**Kick-off: bench heat press for textile transfers**

Small print shops need a hand-worked heat press that bonds printed transfers to shirts, bags and similar flat goods. The operator lays the work on a padded table, closes the hot plate on it, waits for a signal and opens it again. We plan 1,500 a year.

**Use**
- Hot face 400 x 500 mm, working at 180 °C for 10 to 50 s. Temperature within 10 K over the face.
- Pressure adjustable without tools, up to a mean of at least 20 kPa (4 kN). The corners get at least half the pressure of the middle.
- Work up to 10 mm thick.
- No more than 200 N at the handle for the full 4 kN.
- It stays shut and stays open with no hand on it. If any one part that holds the hot plate up breaks, the plate must not fall.
- Open, at least 350 mm of free height under the front edge of the hot plate.

**Place**
- Presses stand side by side, each on 450 mm of bench width, under a shelf 1,100 mm above the bench.
- They are not bolted down. Opening must not lift the press.
- Two people carry it: 45 kg at most.

**Electrical**
- 220 V from a 10 A socket. Our cord sets end in an IEC 60320 C19 connector.
- If the temperature control sticks on, the plate must stay below 300 °C.
- Any metal that a loose mains wire could touch is earthed.

**Making it**
We are a metal fabricator with an assembly bench. The volume carries simple single-piece tooling but no dedicated press tools. Two people assemble each press with hand tools and a small bench press.

The designer's answer:

**Getting a hot plate out of the way in 450 mm**

The face is 0.2 m², so 20 kPa is 4 kN. Operators will overtighten, so I size the load path for 4.9 kN.

The hot plate must clear the work. If it swings aside on a rear post, its far edge sweeps about 600 mm sideways (348 to the middle of the plate, 250 beyond), into the next press. A table that slides out 500 mm needs runners that also bear the clamp load. I hinge the head at the rear and lift it 45 degrees. The cover is the widest part, at 406 mm. The controls go behind the head, on top of the uprights.

The hinge is 348 mm behind the middle of the platen. Open, the front edge of the hot face is 446 mm above the pad, and still about 420 mm with the adjusting screw right down and the head hanging at the end of its tilt.

**Force at the end, travel before it**

4 kN from 200 N is 20:1. The middle of the platen moves some 270 mm, so a fixed 20:1 lever would need over 5 m of hand travel. The ratio has to rise at the end, which a toggle does. It also locks when it passes centre, with no latch to wear.

The handle turns 81 degrees. Its crank is 207 mm and the links are 79 mm. At dead centre, the links' line of force passes 156 mm from the arm's pivot, so they carry 4.9 x 348 / 156 = 10.9 kN. The arm's pivot takes about 12 kN with the return springs' pull.

That load sets the pins. The pivot shafts are 25 mm, in toughened 42CrMo4: 6 kN a side at 53 mm from the frame gives about 210 MPa. The link shaft is 16 mm: 5.45 kN at 17 mm gives about 230 MPa. PTFE-lined bushes run dry on them; in the links they see 5,450 / (16 x 12) = 28 MPa. Side, arm and handle plates and links are all 8 mm S355, laser cut with reamed pivots, so one sheet thickness serves them all. The eye round the arm's pivot is 50 mm across and blended into the plate, because the whole reaction passes through it.

How far past centre? A lug on each link meets a brace between the handle plates at 1 degree. More would hold more firmly, but the press is loose on the bench, and I estimate that at 2 degrees the pull to free it would lift the press. At 1 degree the angle matters, so the brace's holes are drilled in one jig with the link shaft's seat. I expect 0.2 to 1.4 degrees as made and loaded.

**Keeping the head up**

One gas spring would be compact, but its loss drops the head. I use two tension springs under the table and a friction damper between them. Open, each spring pulls 2.4 N/mm x 92.5 mm = 222 N at a lever of 108 mm, or 24 Nm. The damper's 200 N adds 22 Nm. I estimate the head's moment at 40 Nm: two springs hold it, and so do one spring and the damper, at 46 Nm. The springs hook between a rod in the arm's tail and a yoke. Two long bolts draw the yoke tight, so nobody stretches a spring by hand.

**Pressure that finds its own level**

An M20 x 2.5 screw with a star knob moves the head 22.5 mm. With the screw right up, the shut platen is 12 mm above the pad, which admits 10 mm work.

A hinged plate is parallel to the table at one height only. Three millimetres of squeeze is 3/348 rad, half a degree, so the screw's foot sits on a spherical washer and lets the head tilt 2.7 degrees fore and aft. A guide straddling the arm stops the head from turning with the screw, and a pillar sliding in the nut block takes the moment of the sloping head off the screw.

Between load plate and platen are four die springs, each set 4.5 mm x 297 N/mm = 1.34 kN, 5.3 kN in all. That is well above 4 kN, so the levelling nuts stay seated in normal pressing and the springs give only under an overload. At 4.9 kN it isn't sure: ISO 10243 allows a rate 10% low, which leaves 4.8 kN, and with such springs the nuts must go down further.

The table is carried on four angles at 280 x 228 mm. Its supports are then about 0.22 of the length and width in from the edges, where an evenly loaded plate bows least. An 8 mm silicone sponge pad takes up seams.

**Heat**

The platen is an A356 casting with the tubular heater cast in. A heater clamped to a machined plate would depend on its contact everywhere. The element has 1,800 W, or 8.2 A. Its runs are 64 mm apart over a 7 mm floor: at full power the dip between them is about 9,000 x 0.032² / (2 x 150 x 0.007) = 4.4 K. Two 12 mm layers of glass needle felt lie under a 1 mm aluminium cover; a steel one would put the press over 45 kg. A bimetal cut-out at 260 °C is wired in series with the heater, separate from the controller and its relay.

**What the shop makes and buys**

Supports, guide, cover and tray are laser cut and bent, so they need no press tools. Rods, shafts, studs and pillar are turned. The table and platen need casting dies with 2 degrees of draft, then facing and tapping. The hood is moulded in flame-retardant ABS with an even 3 mm wall and 1 degree of draft; the grip is moulded rubber. Pad and felt are die cut. I buy the heater, controller, relay, switches, C20 inlet, bushes, damper, die springs, knob and screws.

**Stacking it up**

Assembly starts on the far side plate. Rods and shafts go in, then handle, links and arm are stacked on them from one side, and the near side plate closes the frame. Then come the table supports, the slack springs, which the yoke's bolts draw tight, and the table. The load plate is clipped to the screw, the finished head is hung on it and its four nuts are set. Pad, tray and hood follow. The harness keeps 510 mm free between its glands, so that it hangs in a loop and is not bent sharply as the head moves.

**Check against the brief**

- Face 400 x 500 mm: met.
- 180 °C for 10 to 50 s, with a signal: within the controller's 399 °C and 999 s, and it has a buzzer; heating to be tested.
- Temperature within 10 K: to be tested. The 4.4 K covers only the dip between heater runs, not the edges.
- Adjustable without tools: met. 4 kN: to be tested. Shafts and bushes are sized at 4.9 kN; a proof load must settle the plates, table and supports.
- Corners at half the middle pressure: to be tested; I estimate 19 against 28 kPa.
- 10 mm work: met, 12 mm. The handle must not be forced down on thick work left at a thin setting. What load that would give is still to be worked out, and the proof load must cover it.
- 200 N at the handle: missed. I estimate 3.4 kN at 200 N, about 250 N for 4 kN, and 290 to 330 N for 4.9 kN. A handle a quarter longer would only just reach 250 / 1.25 = 200 N, and would stand about 1,120 mm high, into the shelf. So the crank must shrink to 150 mm and the links grow to 136 mm: the hand force goes roughly with the root of crank over links, which gives 250 x √((150 / 136) / (207 / 79)) = 162 N, to be tested. The handle then turns about 107 degrees, and its path past the hood and the timer switch's new place must be worked out.
- Stays shut: to be tested, since the lock is only 1 degree past centre.
- Stays open: to be tested, also with one spring lost, when 46 against 40 Nm is thin.
- No fall after any one failure: missed. Both springs and the damper share one tail rod, one yoke and one anchor, and nothing backs those up. A ratchet catch between handle and frame, on its own pins, where the toggle doesn't multiply a push against it, must hold the head through the links at any height, also with a spring lost, until a lever at the grip frees it. The arm's pivot shaft, the nut block and the load plate are single too, and the catch doesn't cover them: a second support that holds arm and head if any of these breaks must be worked out.
- Free height 350 mm: met, about 420 mm at worst.
- Width 450 mm: met, 406 mm. Height 1,100 mm: met, 972 mm; with the new crank the handle passes upright at 369 + 610 + 16 = 995 mm (pivot, length, tip).
- Opening does not lift the press: missed with worn bushes, to be tested with new ones. I estimate a pull of 130 to 175 N, with tipping at 188 N. Worn bushes use up that margin, so they must be replaced in service. The side plates' feet must reach further back, by a length worked out for worn bushes; that takes bench depth.
- 45 kg: missed as yet. With a steel cover the press would be about 46 kg; the aluminium one saves 0.27 x (7.85 - 2.7) = 1.4 kg, which gives 44.6 kg. That leaves only 0.4 kg for catch, second support, feet and links; what they add beyond it must come out of wider windows in the plates, which must still bear the proof load.
- Assembly by two people: to be tried on the first press. Bushes, pillar and clinch nuts go in under the bench press.
- 10 A socket: met, 8.2 A. C19 cord: met.
- Below 300 °C with the control stuck on: to be tested, for overshoot past 260 °C.
- Earthing: platen, cover, lid, arm, tray, heat sink and side plates each have a path to earth; continuity to be tested.

The model that follows doesn't yet have the new crank and links, the catch, the second support for arm and head, the longer feet or the wider windows. No press may be sold before all of them are built and tried.

design.py (build123d, millimetres) builds the pieces and their assembly, and ends with product, the parts list, where each made piece names the folder of its shop programs. Its other words: bodies: what moves as one, the first standing still; joins: how the copies of a body hold; joints: a tree, each at 0 in the pose drawn; holds_by: the pair that keeps a setting, or hand, or load; stops: copies that meet at the end of a range; loops: pins that close a linkage; couples: gears, screws, belts and cables; followers: pushed along until they touch; springs: their two ends; cables: drawn only; order: each copy with the way it comes from, and how far; show: about six seconds of the product at work; yearly: how many are made in a year; spec: the ratings, loads, sizes and flows of such a product. Part 1 of 2:

FILE: design.py
"""Manual clamshell heat press, 400 x 500, standing open. The front is -x, the uprights are at +x."""
from math import acos, atan2, cos, degrees, dist, hypot, radians, sin, tan

from build123d import *


FACE_L, FACE_W = 500, 400
PLATE = 8  # side, handle and arm plates, links and supports
PLAY = 0.5  # at each end of a spacer tube
FRAME_Y, HANDLE_Y, ARM_Y, LINK_Y = 76, 51, 23.5, 33  # inner faces of the paired plates

# Linkage, as (x, z). The handle is drawn open about its pivot, the arm shut about its own.
ARM_PIVOT, HANDLE_PIVOT = (348, 218), (307, 369)
LINK_SHAFT, BRACE, GRIP = (-93, 185), (-92, 247), (-166, 587)
LINK_PIN, TAIL_ROD = (-314, 66), (54, -100)
ARM_EYE, ARM_EYE_BLEND = 50, 12  # the eye round the arm's pivot carries the pull of the links
OPEN = 45
PAST_CENTRE = 1  # shut, the knee between handle and links is so many degrees past straight
BRACE_HOLE = 8.4  # ISO 273 fine, drilled in one jig with the link shaft's seat: the brace is the knee's stop
SHAFT_D, PIN_D, ROD_D, GRIP_ROD_D = 25, 16, 12, 20
SPIGOT_D, SPIGOT_L, SHAFT_WASHER_T = 13, 7, 4  # the shafts' ends sit in reamed holes, under heavy washers
PIVOT_SEAT, PIVOT_BUSH_L, PIVOT_FLANGE_D, PIVOT_FLANGE_T = 28, 11.5, 35, 1.5  # PTFE-lined bushes to ISO 3547
LINK_SEAT, LINK_BUSH_L, LINK_FLANGE_D, LINK_FLANGE_T = 18, 12, 24, 1
PIVOT_TUBE, LINK_TUBE = (28, 1), (20, 1.5)  # diameter, wall
BUFFER_D, BUFFER_L = 36, 80
RUN, FIT, SLIP = 0.05, 0.04, 0.04  # running play, interference, play of a spigot
END_THREAD, END_DRILL = 18, 21  # M8 in the ends of rods and shafts
CLIP, FOOT_CLIP, CLIP_LAND = (12, 23, 1.3), (10, 20, 1.2), 3  # DIN 6799: groove, outside, thickness
HOOK_GROOVE = (11, 6)  # diameter, width
LINK_W = 26
GRIP_D, GRIP_TIP, FINGERS, FINGER_PITCH, FINGER_R, FINGER_DEEP = 31, 16, 4, 23, 17, 3.5

# Frame and table
FRAME_TOP = 385
CROSS_RODS, TRAY_SCREWS = [(-110, 17), (348, 17), (419, 91)], [(370, 353), (405, 347)]
TABLE_TOP, TABLE_H, TABLE_FLOOR, TABLE_INSET, PAD_T = 160, 22, 6, 3, 8
SUPPORT_X, SUPPORT_W, SUPPORT_LEG, SUPPORT_R = 140, 48, 52, 12  # the table is carried where it bows least
SUPPORT_SCREW_X, SUPPORT_SCREW_Z, TABLE_SCREW_Y = 12, 102, 114
ANCHOR, ANCHOR_W, YOKE, TENSION_Y, TENSION_L = (-174, 104), 16, (-141, 104), 22, 140  # two bolts draw the springs' yoke to the anchor
SPRING_Y, RETURN_D, RETURN_WIRE, RETURN_COILS, RETURN_FREE = 54, 40, 5, 62, 380
DAMPER_D, DAMPER_L, DAMPER_ROD_D, DAMPER_OUT, DAMPER_STROKE, DAMPER_EYE = 22, 330, 10, 560, 200, 26
CAST_DRAFT, RIB = 2, 6

# Head, from the middle of the platen's face
HEAD = (-348, -38)  # from the arm pivot, with the pressure screw right up
PLATEN_H, PLATEN_FLOOR, TRACK_W = 24, 7, 16
HEATER_D, HEATER_Z, HEATER_PITCH, HEATER_X, HEATER_END, HEATER_TOP = 8, 12, 64, 222, 205, 30
# Cradle pins of the die carry the heater while the platen is poured, and leave these holes
CRADLE_D, CRADLES = 12, [(x, (k - 2.5) * HEATER_PITCH) for x in (-115, 115) for k in range(6)] + [(-HEATER_X, s * HEATER_PITCH) for s in (-1, 1)]
STUDS = [(x, y) for x in (-70, 70) for y in (-64, 64)]
POSTS = [(x, y) for x in (-234, 234) for y in (-184, 184)]
SENSOR_X, CUTOUT_X, EARTH_X, COVER_EARTH, LID_EARTH = 105, 160, 190, (236, 24), (125, 24)  # earth points are masked when coating
BLANKET_T, COVER_T, COVER_GAP, SKIRT, LAP, LAP_NOTCH = 12, 1, 2, 45, 18, 7
COVER_TOP = PLATEN_H + 2 * BLANKET_T + COVER_T
BAY_X, BAY_W, HATCH_X, HATCH_L, LID, LID_SCREW_PITCH = 93, 84, 154, 116, (132, 118), 102  # over the terminals
ELBOW_X, ELBOW_H, ELBOW_L, GLAND_L, HARNESS_D, LEAD_D = 234, 20, 27, 23, 10, 6
# Four die springs, set to 5.3 kN in all, keep the levelling nuts seated while pressing and give only under an overload.
FLOAT_D, FLOAT_BORE, FLOAT_FREE, FLOAT_SET, FLOAT, SPRING_HOLE = 25, 12.5, 32, 4.5, 2, 30  # ISO 10243
LOAD_Z, LOAD_T, LOAD_L, LOAD_W = PLATEN_H + FLOAT_FREE - FLOAT_SET, 10, 170, 158
STUD_D, STUD_IN, STUD_OUT, RELIEF, WASHER_T = 12, 12, 25, (6.2, 2), 1.6
GUIDE_X, GUIDE_L, GUIDE_H, GUIDE_T, GUIDE_PLAY, GUIDE_SCREW_Y = -54, 34, 43, 3, 0.7, 11
PILLAR_X, PILLAR_D, PILLAR_SEAT, PILLAR_PLAY = -26, 14, 12, 0.3  # takes the weight of the sloping head off the screw
PILLAR_LAND, PILLAR_RELIEF = 4, 16  # its bore is relieved above a short land, so that the head can tilt to lie flat
SCREW_D, SCREW_PITCH, ADJUST, STUB_D, STUB_L, KNOB_HUB, KNOB_PIN_Z = 20, 2.5, 22.5, 10, 18, 22, 8
FOOT_D, FOOT_PLAY, THRUST_T, FOOT_WASHER_T = 12, 0.2, 8, 2.5  # the head tilts 2.7 degrees on the spherical washers
FOOT_SLOT, KEEPER_GAP, PILLAR_CLIP_GAP = 17, 0.7, 3  # room for that tilt
BLOCK_X, BLOCK_L, BLOCK_H, BLOCK_SCREW_X, BLOCK_SCREW_Z = -7.5, 65, 24, 17, 12
BLOCK_Z = LOAD_Z + LOAD_T + THRUST_T
TIMER, TIMER_HOLES, ARM_EARTH, LEAD_CLIP = (-238, 52), 25.4, (-170, 48), (-120, 50)  # on the far arm plate
# Only its two glands grip the harness. It hangs in a free loop behind the uprights, and runs between the arm's plates
# and over the loose tube on their pivot; at any opening and any setting of the screw it bends to R 75 or more.
HARNESS_L, HARNESS_LOOP = 510, [(578, 38, 285, 0), (480, 5, 190, 90), (367, 0, 244, 133)]  # free length; x, y, z and heading as it hangs when open
# The arm's lead hangs in a loop beside the harness, which pays out as the press shuts.
LEAD_L, LEAD_LOOP = 200, (354, 15, 241)  # free length from gland to clip; its lowest point when open

# Control housing
HOOD_FRONT, HOOD_REAR, HOOD_LEAN, HOOD_BACK_LEAN, HOOD_CROWN = 343, 457, 27, 12, 33
HOOD_Y, HOOD_FLAT_Y, HOOD_BEVEL, HOOD_BLEND, HOOD_WALL, DRAFT = 82, 55, 27, 12, 3, 1
HUMP_Y, HUMP_H, HUMP_R = 78, 33, 15
LIP_X, LIP_Y, LIP_SCREWS = 330.5, 77, [(337, -25), (337, 25)]  # the hood's front lip is screwed to the tray's
PANEL_AT, PANEL_CUT, BREAKER, BREAKER_D = 41, (68, 92), (404, 438), 14  # panel cut-out to DIN 43700
TRAY_T, TRAY_Z, TRAY_FRONT, TRAY_REAR, TRAY_FRONT_BEND, TRAY_WALL = 1.5, 334, 368, 455, 72, 63
TRAY_WASHER_T = 0.7  # serrated washers bite through the paint, so that the tray's screws earth both side plates
RELAY, RELAY_HOLES, LEAD_GLAND, EARTH_STUD = (412, 42), 47.6, (386, 0), (388, -45)
INLET, ROCKER, HARNESS_GLAND, HOOD_SCREWS = (22, -45), (22, 0), (34, 55), [(55.5, -55), (55.5, 55)]  # on the tray's back
INLET_CUT, ROCKER_CUT = (24.5, 32), (19.2, 12.9)  # IEC 60320 C20 inlet, rocker switch
SINK_L, SINK_W, SINK_H, SINK_BASE, SINK_FINS, SINK_FIN = 60, 50, 22, 8, 6, 2.5

BASE = (Align.CENTER, Align.CENTER, Align.MIN)
TOP = (Align.CENTER, Align.CENTER, Align.MAX)


def turned(point, angle, origin=(0, 0)):
    """A point (x, z) turned counter-clockwise and moved to origin."""
    c, s = cos(radians(angle)), sin(radians(angle))
    return origin[0] + c * point[0] - s * point[1], origin[1] + s * point[0] + c * point[1]


def slope(a, b):
    return degrees(atan2(b[1] - a[1], b[0] - a[0]))


def spread(a, b, opposite):
    """The angle between the sides a and b of a triangle."""
    return degrees(acos((a * a + b * b - opposite * opposite) / (2 * a * b)))


LINK_TOP, LINK_FOOT = turned(LINK_SHAFT, 0, HANDLE_PIVOT), turned(LINK_PIN, -OPEN, ARM_PIVOT)
CRANK, CRANK_SLOPE, LINK_L = hypot(*LINK_SHAFT), slope(HANDLE_PIVOT, LINK_TOP), dist(LINK_TOP, LINK_FOOT)
# Shut, the link pin is nearly CRANK + LINK_L from the handle's pivot, and a lug on each link meets the brace.
REACH = hypot(*turned((LINK_L, 0), PAST_CENTRE, (CRANK, 0)))
HANDLE_SWING = (slope(HANDLE_PIVOT, ARM_PIVOT) - spread(dist(HANDLE_PIVOT, ARM_PIVOT), REACH, hypot(*LINK_PIN))
                + spread(CRANK, REACH, LINK_L) - CRANK_SLOPE) % 360
LUG_X, LUG_Y = turned((BRACE[0] - LINK_SHAFT[0], BRACE[1] - LINK_SHAFT[1]), PAST_CENTRE - CRANK_SLOPE, (0, ROD_D / 2))
TAIL = turned(TAIL_ROD, -OPEN, ARM_PIVOT)
HOOK_REACH = (HOOK_GROOVE[0] + RETURN_WIRE) / 2
RETURN_L = dist(TAIL, YOKE) + 2 * HOOK_REACH  # to the middle of the hooks' wire, like RETURN_FREE
# Open, the arm's back meets the buffer on the handle's shaft.
ARM_BACK = turned((HANDLE_PIVOT[0] - ARM_PIVOT[0], HANDLE_PIVOT[1] - ARM_PIVOT[1]), OPEN)[1] - BUFFER_D / 2 - 0.1
SUPPORT_SCREWS = [(x + dx, SUPPORT_SCREW_Z) for x in (-SUPPORT_X, SUPPORT_X) for dx in (-SUPPORT_SCREW_X, SUPPORT_SCREW_X)]
TABLE_SCREWS = [(x, y) for x in (-SUPPORT_X, SUPPORT_X) for y in (-TABLE_SCREW_Y, TABLE_SCREW_Y)]
BLOCK_SCREWS = [(HEAD[0] + x, HEAD[1] + BLOCK_Z + BLOCK_SCREW_Z) for x in (-BLOCK_SCREW_X, BLOCK_SCREW_X)]
TIMER_SCREWS = [(TIMER[0] + x, TIMER[1]) for x in (-TIMER_HOLES / 2, TIMER_HOLES / 2)]
GUIDE_SCREWS = [(GUIDE_X, -GUIDE_SCREW_Y), (GUIDE_X, GUIDE_SCREW_Y)]
LID_SCREWS = [(HATCH_X + a * LID_SCREW_PITCH / 2, b * LID_SCREW_PITCH / 2) for a in (-1, 1) for b in (-1, 1)]
RELAY_SCREWS = [(RELAY[0] + x, RELAY[1]) for x in (-RELAY_HOLES / 2, RELAY_HOLES / 2)]


def outline(*corners):
    """A face through corners (x, y, radius); a fourth number bows the next edge to the left."""
    with BuildSketch() as face:
        with BuildLine():
            for a, b in zip(corners, corners[1:] + corners[:1]):
                SagittaArc(a[:2], b[:2], a[3]) if len(a) > 3 else Line(a[:2], b[:2])
        make_face()
        for x, y, radius, *_ in corners:
            if radius:
                fillet(face.vertices().sort_by_distance((x, y, 0))[0], radius)
    return face.sketch


def holes(*groups):
    """Circles for groups of (diameter, points)."""
    with BuildSketch() as circles:
        for d, points in groups:
            with Locations(*points):
                Circle(d / 2)
    return circles.sketch


# ---- Flat plates

def make_side_plate():
    with BuildPart() as plate:
        with BuildSketch():
            add(outline((-195, 0, 3), (445, 0, 40), (445, 200, 900), (452, FRAME_TOP, 4), (296, FRAME_TOP, 10), (286, 366, 18),
                        (303, 280, 60), (332, 226, 35, 10),  # the throat behind the head
                        (283, 135, 40), (-190, 135, 12), (-190, 88, 12), (104, 76, 10),  # the jib under the table
                        (104, 55, 10), (-175, 55, 48)))
            # Between the windows a web ties the arm's pivot to the rear leg
            add(outline((335, 336, 7), (356, 345, 10, 7), (420, 238, 5), (362, 288, 30)), mode=Mode.SUBTRACT)
            add(outline((367, 204, 10), (419, 216, 10, 8), (388, 62, 30), (352, 62, 12), (323, 114, 20)), mode=Mode.SUBTRACT)
            add(holes((SPIGOT_D, [ARM_PIVOT, HANDLE_PIVOT]), (9, [*CROSS_RODS, ANCHOR]), (8, SUPPORT_SCREWS), (6.6, TRAY_SCREWS)), mode=Mode.SUBTRACT)
        extrude(amount=PLATE)
    return plate.part


def make_handle_plate():
    with BuildPart() as plate:
        with BuildSketch():
            add(outline((19, 0, 0, -32), (-153, 594, 0), (-178, 586, 0), (-131, 487, 500), (-98, 321, 700), (-107, 180, 14, 22), (-19, 0, 0)))
            add(holes((40, [(0, 0)]), (2 * GRIP_TIP, [GRIP])), mode=Mode.ADD)
            add(outline((-138, 511, 3), (-129, 516, 3, 4), (-38, 279, 8), (-59, 279, 8), (-73, 302, 25), (-95, 312, 12, -7)), mode=Mode.SUBTRACT)
            add(outline((-94, 208, 6.5), (-81, 217, 6.5), (-66, 201, 25), (-29, 197, 20, 5), (0, 45, 2.5), (-7, 44, 2.5, -10)), mode=Mode.SUBTRACT)
            add(holes((PIVOT_SEAT, [(0, 0)]), (SPIGOT_D, [LINK_SHAFT]), (BRACE_HOLE, [BRACE]), (9, [GRIP]), (10, [(-65, 256), (-60, 236)])), mode=Mode.SUBTRACT)
        extrude(amount=PLATE)
    return plate.part


def make_arm_plate():
    with BuildPart() as plate:
        with BuildSketch():
            add(outline((-422, 31, 6), (-262, 31, 60), (-230, 18, 60), (-66, 18, 80),  # nose and underside
                        (17, -32, 90), (42, -102, 0), (66, -97, 0), (52, -32, 110),
                        (-32, ARM_BACK, 100), (-262, ARM_BACK, 60), (-320, 91, 17), (-342, 56, 15), (-422, 56, 6)))
            Circle(ARM_EYE / 2)
            offset(amount=ARM_EYE_BLEND)
            offset(amount=-ARM_EYE_BLEND)
            add(holes((30, [TAIL_ROD])))
            add(holes((PIVOT_SEAT, [(0, 0)]), (PIN_D, [LINK_PIN]), (PIN_D + 0.3, [TAIL_ROD]), (9, BLOCK_SCREWS),
                      (4, [*TIMER_SCREWS, ARM_EARTH, LEAD_CLIP])), mode=Mode.SUBTRACT)
        extrude(amount=PLATE)
    return plate.part


def make_link():
    with BuildPart() as link:
        with BuildSketch():
            SlotCenterPoint((LINK_L / 2, 0), (LINK_L, 0), LINK_W)
            add(outline((LUG_X - 20, -10, 0), (LUG_X - 7, LUG_Y, 5), (LUG_X + 7, LUG_Y, 5), (LUG_X + 20, -10, 0)))
            add(holes((LINK_SEAT, [(0, 0), (LINK_L, 0)])), mode=Mode.SUBTRACT)
        extrude(amount=PLATE)
    return link.part


def make_load_plate():
    with BuildPart() as plate:
        with BuildSketch():
            RectangleRounded(LOAD_L, LOAD_W, 15)
            SlotOverall(FOOT_SLOT, FOOT_D + FOOT_PLAY, mode=Mode.SUBTRACT)
            add(holes((PILLAR_SEAT, [(PILLAR_X, 0)]), (9.5, STUDS), (6, GUIDE_SCREWS)), mode=Mode.SUBTRACT)  # room for the studs to spread as the platen heats
        extrude(amount=LOAD_T)
    return plate.part


def make_terminal_lid():
    with BuildPart() as lid:
        with BuildSketch():
            RectangleRounded(*LID, 8)
            with GridLocations(LID_SCREW_PITCH, LID_SCREW_PITCH, 2, 2):
                Circle(2.25, mode=Mode.SUBTRACT)
            with Locations((LID_EARTH[0] - HATCH_X, LID_EARTH[1])):
                Circle(2, mode=Mode.SUBTRACT)
        extrude(amount=COVER_T)
    return lid.part


def make_pad():
    with BuildPart() as pad:
        with BuildSketch():
            RectangleRounded(FACE_L, FACE_W, 3)
        extrude(amount=PAD_T)
    return pad.part


def make_blanket():  # open round the terminals
    with BuildPart() as blanket:
        with BuildSketch():
            x, y = FACE_L / 2, FACE_W / 2
            post_x, post_y = POSTS[-1][0] - 5.5, POSTS[-1][1] - 5.5
            half = [(BAY_X, BAY_W / 2), (x, BAY_W / 2), (x, post_y), (post_x, post_y), (post_x, y), (-post_x, y), (-post_x, post_y), (-x, post_y)]
            Polygon(*half, *[(u, -v) for u, v in reversed(half)], align=None)
            fillet(vertices(), 3)
            add(holes((SPRING_HOLE, [(0, 0), *STUDS])), mode=Mode.SUBTRACT)
        extrude(amount=BLANKET_T)
    return blanket.part


# ---- Bent sheet: (thickness, inside radius, base, flanges)
# A flange is (edge, width, angle, leg, flanges on that leg); at its edge x points outward.

def bend_centre(t, r, angle):
    return t + r if angle > 0 else -r


def past_bend(t, r, angle):
    z = bend_centre(t, r, angle)
    return Pos(0, 0, z) * Rot(0, -angle, 0) * Pos(0, 0, -z)


def folded(t, r, base, flanges):
    with BuildPart() as sheet:
        extrude(base, t, dir=(0, 0, 1))
        for edge, width, angle, leg, more in flanges:
            with BuildSketch(Plane(edge * Plane.YZ.location)):
                Rectangle(width, t, align=(Align.CENTER, Align.MIN))
            revolve(axis=Axis((0, 0, bend_centre(t, r, angle)), (0, -angle, 0)).located(edge), revolution_arc=abs(angle))
            add(edge * past_bend(t, r, angle) * folded(t, r, leg, more))
    return sheet.part


def leg_face(length, width, corner=0):
    return outline((0, -width / 2, 0), (length, -width / 2, corner), (length, width / 2, corner), (0, width / 2, 0))


def edge_at(x, y, heading):
    return Pos(x, y) * Rot(0, 0, heading)


SUPPORT_Y = FRAME_Y + 2 * PLATE + SUPPORT_R  # where the bend ends


def support_sheet():
    """An angle on the outside of a side plate, upside down."""
    leg = leg_face(SUPPORT_LEG - PLATE - SUPPORT_R, SUPPORT_W, 5)
    return PLATE, SUPPORT_R, Rot(0, 0, -90) * leg, [(edge_at(0, 0, 90), SUPPORT_W, 90, leg, [])]


def make_support():
    with BuildPart() as support:
        add(folded(*support_sheet()))
        with Locations((0, SUPPORT_Y - TABLE_SCREW_Y)):
            Hole(4.5)
        with Locations(Plane.XZ), Locations(*[(x, TABLE_TOP - TABLE_H - SUPPORT_SCREW_Z) for x in (-SUPPORT_SCREW_X, SUPPORT_SCREW_X)]):
            Hole(4.5)
    return support.part


def guide_sheet():
    half = ARM_Y + PLATE + GUIDE_PLAY - GUIDE_T
    with BuildSketch() as web:
        Rectangle(GUIDE_L, 2 * half)
        add(holes((6.6, [(0, y) for _, y in GUIDE_SCREWS])), mode=Mode.SUBTRACT)
    cheek = leg_face(GUIDE_H - 2 * GUIDE_T, GUIDE_L, 5)
    return GUIDE_T, GUIDE_T, web.sketch, [(edge_at(0, s * half, s * 90), GUIDE_L, 90, cheek, []) for s in (-1, 1)]


def make_guide():  # straddles the arm's nose
    return folded(*guide_sheet())


def cover_sheet():
    """Upside down. The side skirts lap round the corners and end in two lobes."""
    x, y, leg = FACE_L / 2 + COVER_GAP - COVER_T, FACE_W / 2 + COVER_GAP - COVER_T, SKIRT - 2 * COVER_T
    reach = x + COVER_T + 0.2
    with BuildSketch() as top:
        Rectangle(2 * x, 2 * y)
        add(holes((SPRING_HOLE, [(0, 0), *STUDS]), (16.2, [(ELBOW_X, 0)]), (5.4, LID_SCREWS), (4, [(COVER_EARTH[0], -COVER_EARTH[1])])), mode=Mode.SUBTRACT)
        with Locations((HATCH_X, 0)):
            RectangleRounded(HATCH_L, BAY_W, 5, mode=Mode.SUBTRACT)
        with Locations(*[Pos(*p) * Rot(0, 0, slope((0, 0), p)) for p in POSTS]):  # the posts spread as the platen heats
            SlotOverall(8, 5.5, mode=Mode.SUBTRACT)
    lobe = [(0, leg / 2, 0), (LAP, leg / 2, 8), (LAP, LAP_NOTCH, 8)]
    lap = outline(*[(u, -v, r) for u, v, r in lobe], (LAP - LAP_NOTCH, 0, 1), *reversed(lobe))
    laps = [(edge_at(leg / 2, s * reach, s * 90), leg, 90, lap, []) for s in (-1, 1)]
    return COVER_T, COVER_T, top.sketch, [
        *[(edge_at(s * x, 0, 90 - s * 90), 2 * y, 90, leg_face(leg, 2 * y), []) for s in (-1, 1)],
        *[(edge_at(0, s * y, s * 90), 2 * x, 90, leg_face(leg, 2 * reach), laps) for s in (-1, 1)]]


def make_cover():
    return folded(*cover_sheet())


TRAY_Y, TRAY_MID = FRAME_Y - 2 * TRAY_T, (TRAY_FRONT + TRAY_REAR) / 2

def tray_sheet():
    """The floor of the control housing; x is the product's."""
    half, rise = (TRAY_REAR - TRAY_FRONT) / 2, FRAME_TOP - TRAY_Z - 2 * TRAY_T
    with BuildSketch() as floor:
        with Locations((TRAY_MID, 0)):
            Rectangle(2 * half, 2 * TRAY_Y)
        add(holes((16.2, [LEAD_GLAND]), (4, [EARTH_STUD]), (4.5, RELAY_SCREWS)), mode=Mode.SUBTRACT)
        with Locations((432, -38)), GridLocations(0, 10, 1, 5):  # vents
            SlotOverall(24, 3, mode=Mode.SUBTRACT)
    with BuildSketch() as back:
        add(leg_face(TRAY_WALL, 2 * TRAY_Y, 3))
        add(holes((5.4, HOOD_SCREWS), (16.2, [HARNESS_GLAND])), mode=Mode.SUBTRACT)
        for at, size in ((INLET, INLET_CUT), (ROCKER, ROCKER_CUT)):
            with Locations(at):
                Rectangle(*size, mode=Mode.SUBTRACT)
    sides = []
    for s in (-1, 1):
        with BuildSketch() as side:
            add(outline((0, -s * half, 0), (rise, -s * half, 2), (rise, s * (half + rise / tan(radians(TRAY_FRONT_BEND))), 2), (0, s * half, 0)))
            add(holes((8.7, [(z - TRAY_Z - 2 * TRAY_T, s * (TRAY_MID - x)) for x, z in TRAY_SCREWS])), mode=Mode.SUBTRACT)
        sides.append((edge_at(TRAY_MID, s * TRAY_Y, s * 90), 2 * half, 90, side.sketch, []))
    # The apron rises to the hood's rim, where its lip is bent back to level.
    a = radians(TRAY_FRONT_BEND)
    apron = (FRAME_TOP - TRAY_Z - TRAY_T - 3 * TRAY_T * (1 - cos(a))) / sin(a)
    lip_root = TRAY_FRONT - 3 * TRAY_T * sin(a) - apron * cos(a)
    with BuildSketch() as lip:
        add(leg_face(lip_root - LIP_X, 2 * TRAY_Y, 3))
        add(holes((5.4, [(lip_root - x, y) for x, y in LIP_SCREWS])), mode=Mode.SUBTRACT)
    lips = [(edge_at(apron, 0, 0), 2 * TRAY_Y, -TRAY_FRONT_BEND, lip.sketch, [])]
    return TRAY_T, TRAY_T, floor.sketch, [*sides, (edge_at(TRAY_FRONT, 0, 180), 2 * TRAY_Y, TRAY_FRONT_BEND, leg_face(apron, 2 * TRAY_Y), lips),
                                          (edge_at(TRAY_REAR, 0, 0), 2 * TRAY_Y, 90 + DRAFT, back.sketch, [])]


def make_tray():
    return folded(*tray_sheet())


# ---- Turned pieces, along z

def rod(d, length, spigots=False, grooves=(), tapped=True, across=()):
    """Centred on z = 0. Grooves are (middle, diameter, width), on both sides; across: places of M8 cross holes."""
    end = length / 2 + SPIGOT_L * spigots
    with BuildPart() as bar:
        Cylinder(d / 2, length)
        if spigots:
            Cylinder((SPIGOT_D - SLIP) / 2, 2 * end)
        chamfer(bar.faces().sort_by(Axis.Z)[0].edges() + bar.faces().sort_by(Axis.Z)[-1].edges(), 0.5)
        for z, root, width in grooves:
            with Locations((0, 0, -z), (0, 0, z)):
                Cylinder(d, width, mode=Mode.SUBTRACT)
                Cylinder(root / 2, width)
        if tapped:
            with Locations(Pos(0, 0, end), Pos(0, 0, -end) * Rot(180, 0, 0)):
                Cylinder(4, END_THREAD, align=TOP, mode=Mode.SUBTRACT)
                Cylinder(3.4, END_DRILL, align=TOP, mode=Mode.SUBTRACT)
        for z in across:
            with Locations(Pos(0, 0, z) * Rot(0, 90, 0)):
                Hole(4)
    return bar.part


def tube(d, wall, length):
    with BuildPart() as ring:
        Cylinder(d / 2, length, align=BASE)
        Hole(d / 2 - wall)
    return ring.part


def clip_groove(start, clip=CLIP):
    width = clip[2] + 0.05
    return start + width / 2, clip[0], width


PIVOT_BUSH_OUT = PIVOT_BUSH_L - PIVOT_FLANGE_T - PLATE  # a bush stands so far out of its plate
LINK_BUSH_END = LINK_Y - LINK_FLANGE_T + LINK_BUSH_L
PIN_CLIP_Y, TAIL_CLIP_Y, SPRING_ROD_L = LINK_BUSH_END + PLAY, ARM_Y + PLATE + PLAY, 2 * SPRING_Y + 14
RODS = {
    "Cross rod": dict(d=ROD_D, length=2 * FRAME_Y),
    "Pivot shaft": dict(d=SHAFT_D - RUN, length=2 * FRAME_Y, spigots=True),
    "Link shaft": dict(d=PIN_D - RUN, length=2 * HANDLE_Y, spigots=True),
    "Brace": dict(d=ROD_D, length=2 * HANDLE_Y),
    "Grip rod": dict(d=GRIP_ROD_D, length=2 * HANDLE_Y),
    "Link pin": dict(d=PIN_D - RUN, length=2 * PIN_CLIP_Y + 8, grooves=[clip_groove(PIN_CLIP_Y)], tapped=False),
    "Tail rod": dict(d=PIN_D, length=SPRING_ROD_L, grooves=[clip_groove(TAIL_CLIP_Y), (SPRING_Y, *HOOK_GROOVE)], tapped=False),
    "Spring yoke": dict(d=PIN_D, length=SPRING_ROD_L, grooves=[(SPRING_Y, *HOOK_GROOVE)], tapped=False, across=(-TENSION_Y, TENSION_Y))}
TUBES = {
    "Arm tube": (*PIVOT_TUBE, 2 * (ARM_Y - PIVOT_BUSH_OUT - PLAY)),  # between the arm's plates, and as long outside them
    "Handle middle tube": (*PIVOT_TUBE, 2 * (HANDLE_Y - PIVOT_BUSH_OUT - PLAY)),
    "Handle outer tube": (*PIVOT_TUBE, FRAME_Y - HANDLE_Y - PLATE - PIVOT_FLANGE_T - 2 * PLAY),
    "Link middle tube": (*LINK_TUBE, 2 * (LINK_Y - LINK_FLANGE_T - PLAY)),
    "Link outer tube": (*LINK_TUBE, HANDLE_Y - LINK_BUSH_END - 2 * PLAY),  # also beside the damper's eye
    "Cover post": (10, 2, 2 * BLANKET_T)}
BUFFER_WALL = (BUFFER_D - PIVOT_TUBE[0] + 1) / 2  # stretched by 1 over its tube


def make_cross_rod(): return rod(**RODS["Cross rod"])
def make_pivot_shaft(): return rod(**RODS["Pivot shaft"])
def make_link_shaft(): return rod(**RODS["Link shaft"])
def make_brace(): return rod(**RODS["Brace"])
def make_grip_rod(): return rod(**RODS["Grip rod"])
def make_link_pin(): return rod(**RODS["Link pin"])
def make_tail_rod(): return rod(**RODS["Tail rod"])
def make_spring_yoke(): return rod(**RODS["Spring yoke"])
def make_arm_tube(): return tube(*TUBES["Arm tube"])
def make_handle_middle_tube(): return tube(*TUBES["Handle middle tube"])
def make_handle_outer_tube(): return tube(*TUBES["Handle outer tube"])
def make_link_middle_tube(): return tube(*TUBES["Link middle tube"])
def make_link_outer_tube(): return tube(*TUBES["Link outer tube"])
def make_cover_post(): return tube(*TUBES["Cover post"])
def make_buffer(): return tube(BUFFER_D, BUFFER_WALL, BUFFER_L)


def make_return_spring():  # its hooks lie in the rods' grooves
    r = RETURN_D / 2
    with BuildPart() as spring:
        with BuildSketch(Plane.XZ):
            with Locations((0, RETURN_L / 2)):
                SlotOverall(RETURN_L, RETURN_D - RETURN_WIRE, rotation=90)
                SlotOverall(RETURN_L - RETURN_WIRE, RETURN_D - 2 * RETURN_WIRE, rotation=90, mode=Mode.SUBTRACT)
                Rectangle(r, RETURN_L - RETURN_D, align=(Align.MIN, Align.CENTER), mode=Mode.SUBTRACT)
        extrude(amount=RETURN_WIRE / 2, both=True)
        with Locations((0, 0, RETURN_D - RETURN_WIRE)):
            add(tube(RETURN_D, RETURN_WIRE, RETURN_L - 2 * (RETURN_D - RETURN_WIRE)))
    return spring.part


SCREW_L, FOOT_CLIP_AT = BLOCK_H + ADJUST, THRUST_T + LOAD_T + KEEPER_GAP + FOOT_WASHER_T
PILLAR_CLIP_AT = THRUST_T + SCREW_L + PILLAR_CLIP_GAP  # its clip would catch the head if the foot's were lost
FOOT_L, PILLAR_L = round(FOOT_CLIP_AT + FOOT_CLIP[2] + CLIP_LAND), round(PILLAR_CLIP_AT + CLIP[2] + CLIP_LAND)
STUD_L, STUD_PLAIN = LOAD_Z - FLOAT - PLATEN_H, 9


def make_pressure_screw():  # M20; its foot swivels in the load plate
    with BuildPart() as screw:
        Cylinder(SCREW_D / 2, SCREW_L, align=BASE)
        chamfer(screw.edges().filter_by(GeomType.CIRCLE), 1.5)
        Cylinder((STUB_D - SLIP) / 2, SCREW_L + STUB_L, align=BASE)
        Cylinder((FOOT_D - FOOT_PLAY) / 2, FOOT_L, align=TOP)
        chamfer([screw.edges().filter_by(GeomType.CIRCLE).sort_by(Axis.Z)[k] for k in (0, -1)], 0.5)
        z, root, width = clip_groove(FOOT_CLIP_AT, FOOT_CLIP)
        with Locations((0, 0, -z)):
            Cylinder(FOOT_D, width, mode=Mode.SUBTRACT)
            Cylinder(root / 2, width)
        with Locations(Pos(0, 0, SCREW_L + KNOB_PIN_Z) * Rot(0, 90, 0)):
            Hole(2)
    return screw.part


def make_guide_pillar():  # pressed into the load plate, and greased where it slides in the nut block
    with BuildPart() as pillar:
        Cylinder(PILLAR_D / 2, PILLAR_L, align=BASE)
        Cylinder((PILLAR_SEAT + FIT) / 2, LOAD_T, align=TOP)
        chamfer([pillar.edges().filter_by(GeomType.CIRCLE).sort_by(Axis.Z)[k] for k in (0, -1)], 0.5)
        z, root, width = clip_groove(PILLAR_CLIP_AT)
        with Locations((0, 0, z)):
            Cylinder(PILLAR_D, width, mode=Mode.SUBTRACT)
            Cylinder(root / 2, width)
    return pillar.part


def make_stud():  # M8 at both ends, driven with two nuts; its shoulder ends the spring's travel
    with BuildPart() as stud:
        with Locations((0, 0, -STUD_IN)):
            Cylinder(4, STUD_IN + STUD_L + STUD_OUT, align=BASE)
        chamfer(stud.edges().filter_by(GeomType.CIRCLE), 0.8)
        Cylinder(STUD_D / 2, STUD_L, align=BASE)
        Cylinder(4, RELIEF[1], align=TOP, mode=Mode.SUBTRACT)
        Cylinder(RELIEF[0] / 2, RELIEF[1], align=TOP)
    return stud.part


# ---- Milled, extruded and cast pieces

BLOCK_THREAD, BLOCK_DRILL = 12, 15


def make_nut_block():
    with BuildPart() as block:
        with Locations((BLOCK_X, 0)):
            Box(BLOCK_L, 2 * ARM_Y, BLOCK_H, align=BASE)
        Hole(SCREW_D / 2)
        with Locations((PILLAR_X, 0, PILLAR_LAND)):  # the relief is drilled from the top, and ends in the drill's cone
            CounterSinkHole((PILLAR_D + PILLAR_PLAY) / 2, PILLAR_RELIEF / 2, counter_sink_angle=140)
        with Locations(*[Pos(x, s * ARM_Y, BLOCK_SCREW_Z) * Rot(-s * 90, 0, 0) for x in (-BLOCK_SCREW_X, BLOCK_SCREW_X) for s in (-1, 1)]):
            Cylinder(4, BLOCK_THREAD, align=TOP, mode=Mode.SUBTRACT)
            Cylinder(3.4, BLOCK_DRILL, align=TOP, mode=Mode.SUBTRACT)
    return block.part


ANCHOR_THREAD, ANCHOR_DRILL = 14, 18


def make_spring_anchor():  # square bar along z
    with BuildPart() as anchor:
        Box(ANCHOR_W, ANCHOR_W, 2 * FRAME_Y)
        with Locations(Pos(0, 0, FRAME_Y), Pos(0, 0, -FRAME_Y) * Rot(180, 0, 0)):
            Cylinder(4, ANCHOR_THREAD, align=TOP, mode=Mode.SUBTRACT)
            Cylinder(3.4, ANCHOR_DRILL, align=TOP, mode=Mode.SUBTRACT)
        with Locations(Plane.YZ), GridLocations(0, 2 * TENSION_Y, 1, 2):
            Hole(4.5)
    return anchor.part


def sink_section():
    """Corners (y, z) of the heat sink's profile; the fins hang from z = 0."""
    pitch = (SINK_W - SINK_FIN) / (SINK_FINS - 1)
    fins = [(-SINK_W / 2 + k * pitch + dy, z) for k in range(SINK_FINS) for dy, z in ((0, -SINK_BASE), (0, -SINK_H), (SINK_FIN, -SINK_H), (SINK_FIN, -SINK_BASE))]
    return [(-SINK_W / 2, 0), *fins[1:-1], (SINK_W / 2, 0)]


def make_heat_sink():
    with BuildPart() as sink:
        with BuildSketch(Plane.YZ):
            Polygon(*sink_section(), align=None)
        extrude(amount=SINK_L / 2, both=True)
        with GridLocations(RELAY_HOLES, 0, 2, 1):
            Hole(2)
    return sink.part


def ribbed(length, width, corner, height, floor, ribs):
    """A casting that lies on its face: a slab, less the pockets between its rim and ribs."""
    with BuildPart() as slab:
        with BuildSketch():
            RectangleRounded(length, width, corner)
        extrude(amount=height, taper=CAST_DRAFT)
        with BuildSketch(mode=Mode.PRIVATE) as pockets:
            RectangleRounded(length - 2 * RIB, width - 2 * RIB, corner)
            add(ribs, mode=Mode.SUBTRACT)
        add([pocket(face, floor, height) for face in pockets.faces() if face.area > 100], mode=Mode.SUBTRACT)
    return slab.part


def pocket(face, floor, height):
    with BuildPart() as room:
        with BuildSketch(Plane.XY.offset(height)):
            add(face)
            offset(amount=-4)
            offset(amount=4)
        extrude(amount=floor - height, taper=0)
        draft(room.faces().filter_by(Axis.Z, reverse=True), Plane.XY.offset(height), -CAST_DRAFT)
        fillet(room.faces().sort_by(Axis.Z)[0].edges(), 3)
    return room.part


TABLE_THREAD, TABLE_DRILL = 16, 18


def table_casting():
    with BuildSketch() as ribs:
        with GridLocations(2 * SUPPORT_X, 0, 2, 1):
            Rectangle(RIB, FACE_W)
        with GridLocations(0, 2 * TABLE_SCREW_Y / 3, 1, 4):
            Rectangle(FACE_L, RIB)
        add(holes((22, TABLE_SCREWS)))
    return ribbed(FACE_L - 2 * TABLE_INSET, FACE_W - 2 * TABLE_INSET, 13, TABLE_H, TABLE_FLOOR, ribs.sketch)


def make_table():  # upside down
    with BuildPart() as table:
        add(table_casting())
        with Locations(*[(x, y, TABLE_H) for x, y in TABLE_SCREWS]):
            Cylinder(4, TABLE_THREAD, align=TOP, mode=Mode.SUBTRACT)
            Cylinder(3.4, TABLE_DRILL, align=TOP, mode=Mode.SUBTRACT)
    return table.part


def heater_path(end):
    """Six runs and a front cross run, from x = end on one side to the same on the other."""
    r = HEATER_PITCH / 2
    inner, outer = -HEATER_X + HEATER_PITCH + r, HEATER_X - r
    with BuildLine() as path:
        Line((end, r), (inner, r))
        ThreePointArc((inner, r), (inner - r, 2 * r), (inner, 3 * r))
        Line((inner, 3 * r), (outer, 3 * r))
        ThreePointArc((outer, 3 * r), (HEATER_X, 4 * r), (outer, 5 * r))
        FilletPolyline((outer, 5 * r), (-HEATER_X, 5 * r), (-HEATER_X, 0), radius=r)
        mirror(about=Plane.XZ)
    return path.wire()


def heater_sheath():
    bend = 12
    with BuildPart() as sheath:
        with BuildLine() as path:
            add(Pos(0, 0, HEATER_Z) * heater_path(HEATER_END - bend))
            for y in (-HEATER_PITCH / 2, HEATER_PITCH / 2):
                TangentArc((HEATER_END - bend, y, HEATER_Z), (HEATER_END, y, HEATER_Z + bend), tangent=(1, 0, 0))
                Line((HEATER_END, y, HEATER_Z + bend), (HEATER_END, y, HEATER_TOP))
        with BuildSketch(Plane(path.wire() @ 0, z_dir=path.wire() % 0)):
            Circle(HEATER_D / 2)
        sweep(path=path.wire())
    return sheath.part


def platen_casting():
    with BuildSketch() as ribs:
        SlotArc(heater_path(HEATER_END + 2), TRACK_W)
        with Locations(*{(x, 0) for x, _ in STUDS}):
            Rectangle(RIB, FACE_W)
        with GridLocations(2 * CUTOUT_X, 0, 2, 1):
            Rectangle(RIB, FACE_W)
        with Locations((FACE_L / 4 + STUDS[-1][0] / 2, 0)):
            Rectangle(FACE_L / 2 - STUDS[-1][0], RIB)
        add(holes((FLOAT_D + 3, STUDS), (26, POSTS), (16, [(SENSOR_X, 0), (EARTH_X, 0)]), (20, [(CUTOUT_X, 0)]), (CRADLE_D + 2 * RIB, CRADLES)))
    with BuildPart() as casting:
        add(ribbed(FACE_L, FACE_W, 4, PLATEN_H, PLATEN_FLOOR, ribs.sketch))
        deep = PLATEN_H - HEATER_Z
        with Locations(*[(x, y, HEATER_Z) for x, y in CRADLES]):
            Cone(CRADLE_D / 2, CRADLE_D / 2 + deep * tan(radians(CAST_DRAFT)), deep, align=BASE, mode=Mode.SUBTRACT)
    return casting.part


# thread, tap drill, depth of thread, depth of hole, places
PLATEN_TAPS = [(8, 6.8, 14, 16, STUDS), (5, 4.2, 12, 15, POSTS), (6, 5, 12, 15, [(SENSOR_X, 0)]), (4, 3.3, 10, 13, [(CUTOUT_X, 0), (EARTH_X, 0)])]


def make_platen():  # the heater is cast in
    with BuildPart() as platen:
        add(platen_casting())
        add(heater_sheath(), mode=Mode.SUBTRACT)
        for thread, drill, tapped, deep, places in PLATEN_TAPS:
            with Locations(*[(x, y, PLATEN_H) for x, y in places]):
                Cylinder(thread / 2, tapped, align=TOP, mode=Mode.SUBTRACT)
                Cylinder(drill / 2, deep, align=TOP, mode=Mode.SUBTRACT)
    return platen.part


# ---- Mouldings

GRIP_BORE = GRIP_ROD_D - 0.6


def grip_body():
    """Along z; the finger hollows are on +y."""
    with BuildPart() as body:
        Cylinder(GRIP_D / 2, 2 * HANDLE_Y)
        with Locations(*[(0, -10, (k - (FINGERS - 1) / 2) * FINGER_PITCH) for k in range(FINGERS)]):
            Torus(GRIP_D / 2 + 10 - FINGER_DEEP + FINGER_R, FINGER_R, mode=Mode.SUBTRACT)
    return body.part


def make_grip():
    with BuildPart() as grip:
        add(grip_body())
        Hole(GRIP_BORE / 2)
    return grip.part


PANEL = Pos(HOOD_FRONT, 0, 0) * Rot(0, HOOD_LEAN - 90, 0) * Pos(PANEL_AT, 0, 0)
BREAKER_SEAT = Pos(BREAKER[0], -HOOD_Y, 0) * Rot(90 - DRAFT, 0, 0) * Pos(0, BREAKER[1] - FRAME_TOP, 0)
TRAY_BACK = Pos(TRAY_REAR, 0, TRAY_Z - FRAME_TOP) * past_bend(TRAY_T, TRAY_T, 90 + DRAFT)


def hood_profile(inset):
    """The side view, from 20 below the rim: a sloping front, a round crown and a steep back."""
    a, b = radians(HOOD_LEAN), radians(HOOD_BACK_LEAN)
    front, rear = HOOD_FRONT + inset / cos(a), HOOD_REAR - inset / cos(b)
    apex = (rear - front) / (tan(a) + tan(b))
    return outline((front - 20 * tan(a), -20, 0), (rear + 20 * tan(b), -20, 0), (front + apex * tan(a), apex, HOOD_CROWN - inset))


def hood_body(wall=0):
    """The outside of the hood or, with a wall, the room in it; the rim is at z = 0."""
    flat = HOOD_FLAT_Y - wall * tan(radians(HOOD_BEVEL / 2))
    back = (TRAY_BACK * Pos(0, 0, wall - HOOD_WALL)).position
    with BuildPart() as crown:
        extrude(hood_profile(wall), flat)
        extrude(crown.faces().sort_by(Axis.Z)[-1], HOOD_Y - flat + 1, taper=HOOD_BEVEL)
        mirror(about=Plane.XY)
    with BuildPart() as body:
        add(crown.part, rotation=(90, 0, 0))
        with BuildSketch(Plane.YZ):
            Trapezoid(2 * (HOOD_Y - wall), 120, 90 - DRAFT, align=(Align.CENTER, Align.MIN))
        extrude(amount=500, mode=Mode.INTERSECT)
        blends = [e for e in body.edges() if abs((e @ 0).Y) > 1 and (e @ 0).Y * (e @ 1).Y > 0 and abs((e @ 0).Y - (e @ 1).Y) < 5 and e.center().Z > 1]
        fillet(blends, HOOD_BLEND - wall)
        with BuildPart() as hump:
            with BuildSketch():
                with Locations((back.X + back.Z * tan(radians(DRAFT)), 0)):
                    Rectangle(60, 2 * (HUMP_Y - wall), align=(Align.MAX, Align.CENTER))
            extrude(amount=HUMP_H - wall, taper=DRAFT)
            fillet(hump.edges().filter_by(Axis.Y).group_by(Axis.Z)[-1].sort_by(Axis.X)[-1], HUMP_R - wall)
        if not wall:  # the front lip
            with BuildSketch():
                with Locations((LIP_X, 0)):
                    RectangleRounded(40, 2 * LIP_Y, 3, align=(Align.MIN, Align.CENTER))
            extrude(amount=HOOD_WALL, taper=DRAFT)
    return body.part


def make_hood():
    with BuildPart() as hood:
        add(hood_body())
        add(hood_body(HOOD_WALL), mode=Mode.SUBTRACT)
        with Locations(PANEL):
            Box(*PANEL_CUT, 2 * HOOD_WALL + 1, mode=Mode.SUBTRACT)
        with Locations(BREAKER_SEAT):
            Cylinder(BREAKER_D / 2 + 0.1, 10, mode=Mode.SUBTRACT)
        with Locations(TRAY_BACK), Locations(*HOOD_SCREWS):
            Cylinder(2.25, 10, mode=Mode.SUBTRACT)
        with Locations(*LIP_SCREWS):
            Hole(2.25)
    return hood.part


# ---- Bought parts

def screw(d, length, head_d, head_h):
    """A button or pan head with its socket."""
    with BuildPart() as part:
        with BuildSketch(Plane.XZ):
            add(outline((0, -length, 0), (d / 2, -length, 0), (d / 2, 0, 0), (head_d / 2, 0, 0), (head_d / 2, 0.15 * head_h, 0, -0.15 * head_h), (0.35 * d, head_h, 0), (0, head_h, 0)))
        revolve(axis=Axis.Z)
        with BuildSketch(Plane.XY.offset(head_h)):
            RegularPolygon(0.3 * d, 6, major_radius=False)
        extrude(amount=-0.6 * head_h, mode=Mode.SUBTRACT)
    return part.part


def nut(d, flats, height):
    with BuildPart() as part:
        with BuildSketch():
            RegularPolygon(flats / 2, 6, major_radius=False)
        extrude(amount=height)
        Hole(d / 2)
    return part.part


def stack(*steps, bore=0):
    """Cylinders (diameter, from z, to z) on one axis."""
    with BuildPart() as part:
        for d, z0, z1 in steps:
            with Locations((0, 0, z0)):
                Cylinder(d / 2, z1 - z0, align=BASE)
        if bore:
            Hole(bore / 2)
    return part.part


def e_clip(groove, outside, thickness):
    with BuildPart() as clip:
        Cylinder(outside / 2, thickness, align=BASE)
        Hole(groove / 2)
        Box(outside, 0.83 * groove, 5, align=(Align.MIN, Align.CENTER, Align.CENTER), mode=Mode.SUBTRACT)
    return clip.part

def bush(bore, seat, length, flange_d, flange_t):
    return stack((flange_d, 0, flange_t), (seat, flange_t - length, 0), bore=bore)


DAMPER_SPAN, DAMPER_EYE_W = dist(YOKE, TAIL), 2 * (ARM_Y - TUBES["Link outer tube"][2] - 2 * PLAY)


def damper_half(d, length, room_d=0):
    """An eye at the origin, with a rod or a tube along z."""
    with BuildPart() as half:
        add(stack((DAMPER_ROD_D, 0, 30), (d, 30, length)))
        if room_d:
            add(stack((room_d, 40, length)), mode=Mode.SUBTRACT)
        with Locations(Rot(90, 0, 0)):
            Cylinder(DAMPER_EYE / 2, DAMPER_EYE_W)
            Hole(PIN_D / 2 + 0.1)
    return half.part


def make_gland():
    with BuildPart() as gland:
        add([nut(10, 20, 3), nut(10, 19, 12).moved(Pos(0, 0, 8))])
        add(stack((16, -8, 8), (16, 20, GLAND_L), bore=10))
    return gland.part


def make_elbow_gland():
    """Its thread points down, its mouth to +x."""
    with BuildPart() as gland:
        with BuildLine(Plane.XZ) as path:
            FilletPolyline((0, -8), (0, ELBOW_H), (ELBOW_L, ELBOW_H), radius=10)
        with BuildSketch(Plane.XY.offset(-8)):
            Circle(8)
            Circle(HARNESS_D / 2, mode=Mode.SUBTRACT)
        sweep(path=path.wire())
        add([nut(12, 20, 3), Pos(ELBOW_L - 15, 0, ELBOW_H) * Rot(0, 90, 0) * nut(12, 19, 12)])
    return gland.part


def clip_loop(d):
    return -8 - d / 2, 1 + d / 2


def p_clip(d):
    with BuildPart() as clip:
        with Locations((0, 5)):
            Box(10, 5 - clip_loop(d)[0], 1, align=(Align.CENTER, Align.MAX, Align.MIN))
        with Locations(Pos(0, *clip_loop(d)) * Rot(0, 90, 0)):
            Cylinder(d / 2 + 0.9, 10)
            Hole(d / 2)
        Hole(2.2)
    return clip.part


def make_knob():  # DIN 6336
    with BuildPart() as knob:
        with BuildSketch(Plane.XY.offset(STUB_L)):
            Circle(25)
            with PolarLocations(29, 7):
                Circle(8, mode=Mode.SUBTRACT)
            fillet(vertices(), 3)
        extrude(amount=14)
        fillet(knob.faces().sort_by(Axis.Z)[-1].edges(), 2.5)
        Cylinder(KNOB_HUB / 2, STUB_L + 1, align=BASE)
        Cylinder(STUB_D / 2, STUB_L + 1, align=BASE, mode=Mode.SUBTRACT)
        with Locations(Pos(0, 0, KNOB_PIN_Z) * Rot(0, 90, 0)):
            Hole(2)
    return knob.part


def make_ball_washer():  # DIN 6319 C 13, as it lies in its seat
    with BuildPart() as washer:
        Cylinder(12, THRUST_T, align=BASE)
        with Locations((0, 0, 18.9)):
            Sphere(17, mode=Mode.INTERSECT)
        Hole(6.5)
    return washer.part


def make_ball_seat():  # DIN 6319 D 14.2
    with BuildPart() as seat:
        Cylinder(12, 5, align=BASE)
        with Locations((0, 0, 5)):
            CounterSinkHole(7.1, 10, counter_sink_angle=120)
    return seat.part


def make_heater():
    with BuildPart() as heater:
        add(heater_sheath())
        with Locations((HEATER_END, 0, HEATER_TOP)), GridLocations(0, HEATER_PITCH, 1, 2):
            Cylinder(1.5, 6, align=BASE)
    return heater.part


def make_cutout():
    with BuildPart() as cutout:
        add(stack((4, -6, 0), (16, 0, 11)))
        with Locations((0, 0, 10)):
            Box(4.8, 30, 0.8)
    return cutout.part


def make_timer_switch():
    """Its screws run along z, its plunger along +y; the terminals lie under a cover."""
    with BuildPart() as switch:
        with Locations((0, 0.5)):
            Box(49, 35, 17.5, align=BASE)
        with Locations((0, -10.75, 9)):
            Box(46, 9.5, 14, mode=Mode.SUBTRACT)
        with Locations(Pos(24, -12.5, 9) * Rot(0, 90, 0)):
            Cylinder(2.2, 4, mode=Mode.SUBTRACT)
        with Locations((0, -8, 9)), GridLocations(20, 0, 2, 1):
            Box(6, 4, 6)
        with GridLocations(TIMER_HOLES, 0, 2, 1):
            Hole(2.1)
        with Locations(Pos(0, 18, 9) * Rot(-90, 0, 0)):
            Cylinder(3.6, 9, align=TOP, mode=Mode.SUBTRACT)
    return switch.part


def snap_in(cut, depth, wall, bezel, proud):
    """A panel unit: a bezel in front of z = 0, and two barbs behind the wall."""
    with BuildPart() as unit:
        Box(*bezel, proud, align=BASE)
        chamfer(unit.faces().sort_by(Axis.Z)[-1].edges(), 0.8)
        Box(cut[0] - 0.2, cut[1] - 0.2, depth, align=TOP)
        with BuildSketch(Plane.YZ):
            y = cut[1] / 2
            Polygon((-y - 0.5, -wall), (-y + 0.2, -wall - 5), (y - 0.2, -wall - 5), (y + 0.5, -wall), align=None)
        extrude(amount=cut[0] / 6, both=True)
    return unit.part


DISPLAY_AT, DISPLAY = (5, 0), (40, 72)


def make_controller():
    with BuildPart() as unit:
        add(snap_in(PANEL_CUT, 40, HOOD_WALL, (72, 96), 2))
        with Locations((*DISPLAY_AT, 1)):
            Box(*DISPLAY, 1, align=BASE, mode=Mode.SUBTRACT)
        with Locations((-25, 0, 2)), GridLocations(0, 21, 1, 4):
            Cylinder(5, 1, align=BASE)
        with Locations((10, 0, -40)):  # terminal strip
            Box(10, 80, 8, align=TOP)
    return unit.part


BREAKER_TAB = (4, -15, -22)


def make_breaker():  # fitted from inside; its tabs point down, beside the controller
    with BuildPart() as breaker:
        add(stack((BREAKER_D, -HOOD_WALL, 7), (18, -27, -HOOD_WALL)))
        with Locations((0, *BREAKER_TAB[1:])), GridLocations(2 * BREAKER_TAB[0], 0, 2, 1):
            Box(0.8, 10, 6.3, align=(Align.CENTER, Align.MIN, Align.CENTER))
    return breaker.part


def make_breaker_button():
    with BuildPart() as button:
        add(stack((BREAKER_D - 1, 7, 14)))
        fillet(button.edges().sort_by(Axis.Z)[-1], 2)
    return button.part


INLET_PINS = [(3, -7), (3, 7), (-5, 0)]  # live, neutral, earth


def make_inlet():
    with BuildPart() as inlet:
        add(snap_in(INLET_CUT, 21, TRAY_T, (28, 36), 2))
        with Locations((0, 0, 2)):
            Box(21, 29, 20, align=TOP, mode=Mode.SUBTRACT)
        with Locations(*[(x, y, -28) for x, y in INLET_PINS]):
            Box(2, 5, 25, align=BASE)
    return inlet.part


def make_rocker():
    with BuildPart() as switch:
        add(snap_in(ROCKER_CUT, 11, TRAY_T, (21, 15), 2))
        Box(16, 10, 4, align=BASE)
        with Locations((0, 0, -11)), GridLocations(7, 0, 2, 1):
            Box(0.8, 4.8, 6, align=TOP)
    return switch.part


def make_relay():
    with BuildPart() as relay:
        Box(57, 45, 23, align=BASE)
        with GridLocations(RELAY_HOLES, 0, 2, 1):
            Hole(2.25)
            with Locations((0, 0, 3)):
                Box(12, 11, 20, align=BASE, mode=Mode.SUBTRACT)
        with Locations((0, 0, 23)), GridLocations(44, 28, 2, 2):
            Cylinder(3.5, 2, align=BASE)
    return relay.part


# ---- Places

def side(point, y):
    """The xy of a plate laid on the product's xz; its z points to -y."""
    return Pos(point[0], y, point[1]) * Rot(90, 0, 0)


def pair(points, y):
    """Near, then far, at each point, with z pointing outward."""
    return [Pos(x, s * y, z) * Rot(-s * 90, 0, 0) for x, z in points for s in (-1, 1)]


def plates(y):
    return [side((0, 0), -y), side((0, 0), y + PLATE)]


def on(place, x=0, y=0, z=0):
    return list((place * Pos(x, y, z)).position)


FLIP = Rot(180, 0, 0)
ARM = Pos(ARM_PIVOT[0], 0, ARM_PIVOT[1]) * Rot(0, OPEN, 0)
HANDLE = Pos(HANDLE_PIVOT[0], 0, HANDLE_PIVOT[1])
LINK = Pos(LINK_TOP[0], 0, LINK_TOP[1]) * Rot(0, -slope(LINK_TOP, LINK_FOOT), 0)
PLATEN = ARM * Pos(HEAD[0], 0, HEAD[1])
KNOB = PLATEN * Pos(0, 0, BLOCK_Z + SCREW_L)
FOOT = PLATEN * Pos(0, 0, BLOCK_Z - FOOT_CLIP_AT) * FLIP
PILLAR = PLATEN * Pos(PILLAR_X, 0, LOAD_Z + LOAD_T)
SWITCH = ARM * side(TIMER, ARM_Y)
PLUNGER = SWITCH * Pos(0, 18, 9) * Rot(-90, 0, 0)
ELBOW = PLATEN * Pos(ELBOW_X, 0, COVER_TOP)
COVER_STUD = PLATEN * Pos(*COVER_EARTH, COVER_TOP) * FLIP
LID_STUD = PLATEN * Pos(*LID_EARTH, COVER_TOP + COVER_T) * FLIP
HOOD, TRAY = Pos(0, 0, FRAME_TOP), Pos(0, 0, TRAY_Z)
BACK, ARM_TAG, P_CLIP = HOOD * TRAY_BACK, ARM * side(ARM_EARTH, ARM_Y), ARM * side(LEAD_CLIP, ARM_Y)
BACK_GLAND, ARM_GLAND = BACK * Pos(*HARNESS_GLAND) * FLIP, TRAY * Pos(*LEAD_GLAND) * FLIP
RELAY_TAG, RELAY_REAR = (TRAY * Pos(*p, TRAY_T + 3) for p in RELAY_SCREWS)  # the front screw earths the relay's base and its heat sink
DAMPER = Pos(YOKE[0], 0, YOKE[1]) * Rot(0, 90 - slope(YOKE, TAIL), 0)
RETURNS = [DAMPER * Pos(0, y, -HOOK_REACH) for y in (-SPRING_Y, SPRING_Y)]
TENSIONERS = [Pos(ANCHOR[0] - ANCHOR_W / 2, y, ANCHOR[1]) * Rot(0, -90, 0) for y in (-TENSION_Y, TENSION_Y)]
SHAFT_ENDS = pair([ARM_PIVOT, HANDLE_PIVOT], FRAME_Y + PLATE) + pair([LINK_TOP], HANDLE_Y + PLATE)

if __name__ == "__main__":
    side_plate, handle_plate, arm_plate, link = make_side_plate(), make_handle_plate(), make_arm_plate(), make_link()
    cross_rod, shaft, support, blanket, stud = make_cross_rod(), make_pivot_shaft(), make_support(), make_blanket(), make_stud()
    m8, m8_long, m6, m5 = screw(8, 16, 14, 4.4), screw(8, 20, 14, 4.4), screw(6, 10, 10.5, 3.3), screw(5, 35, 9.5, 2.75)
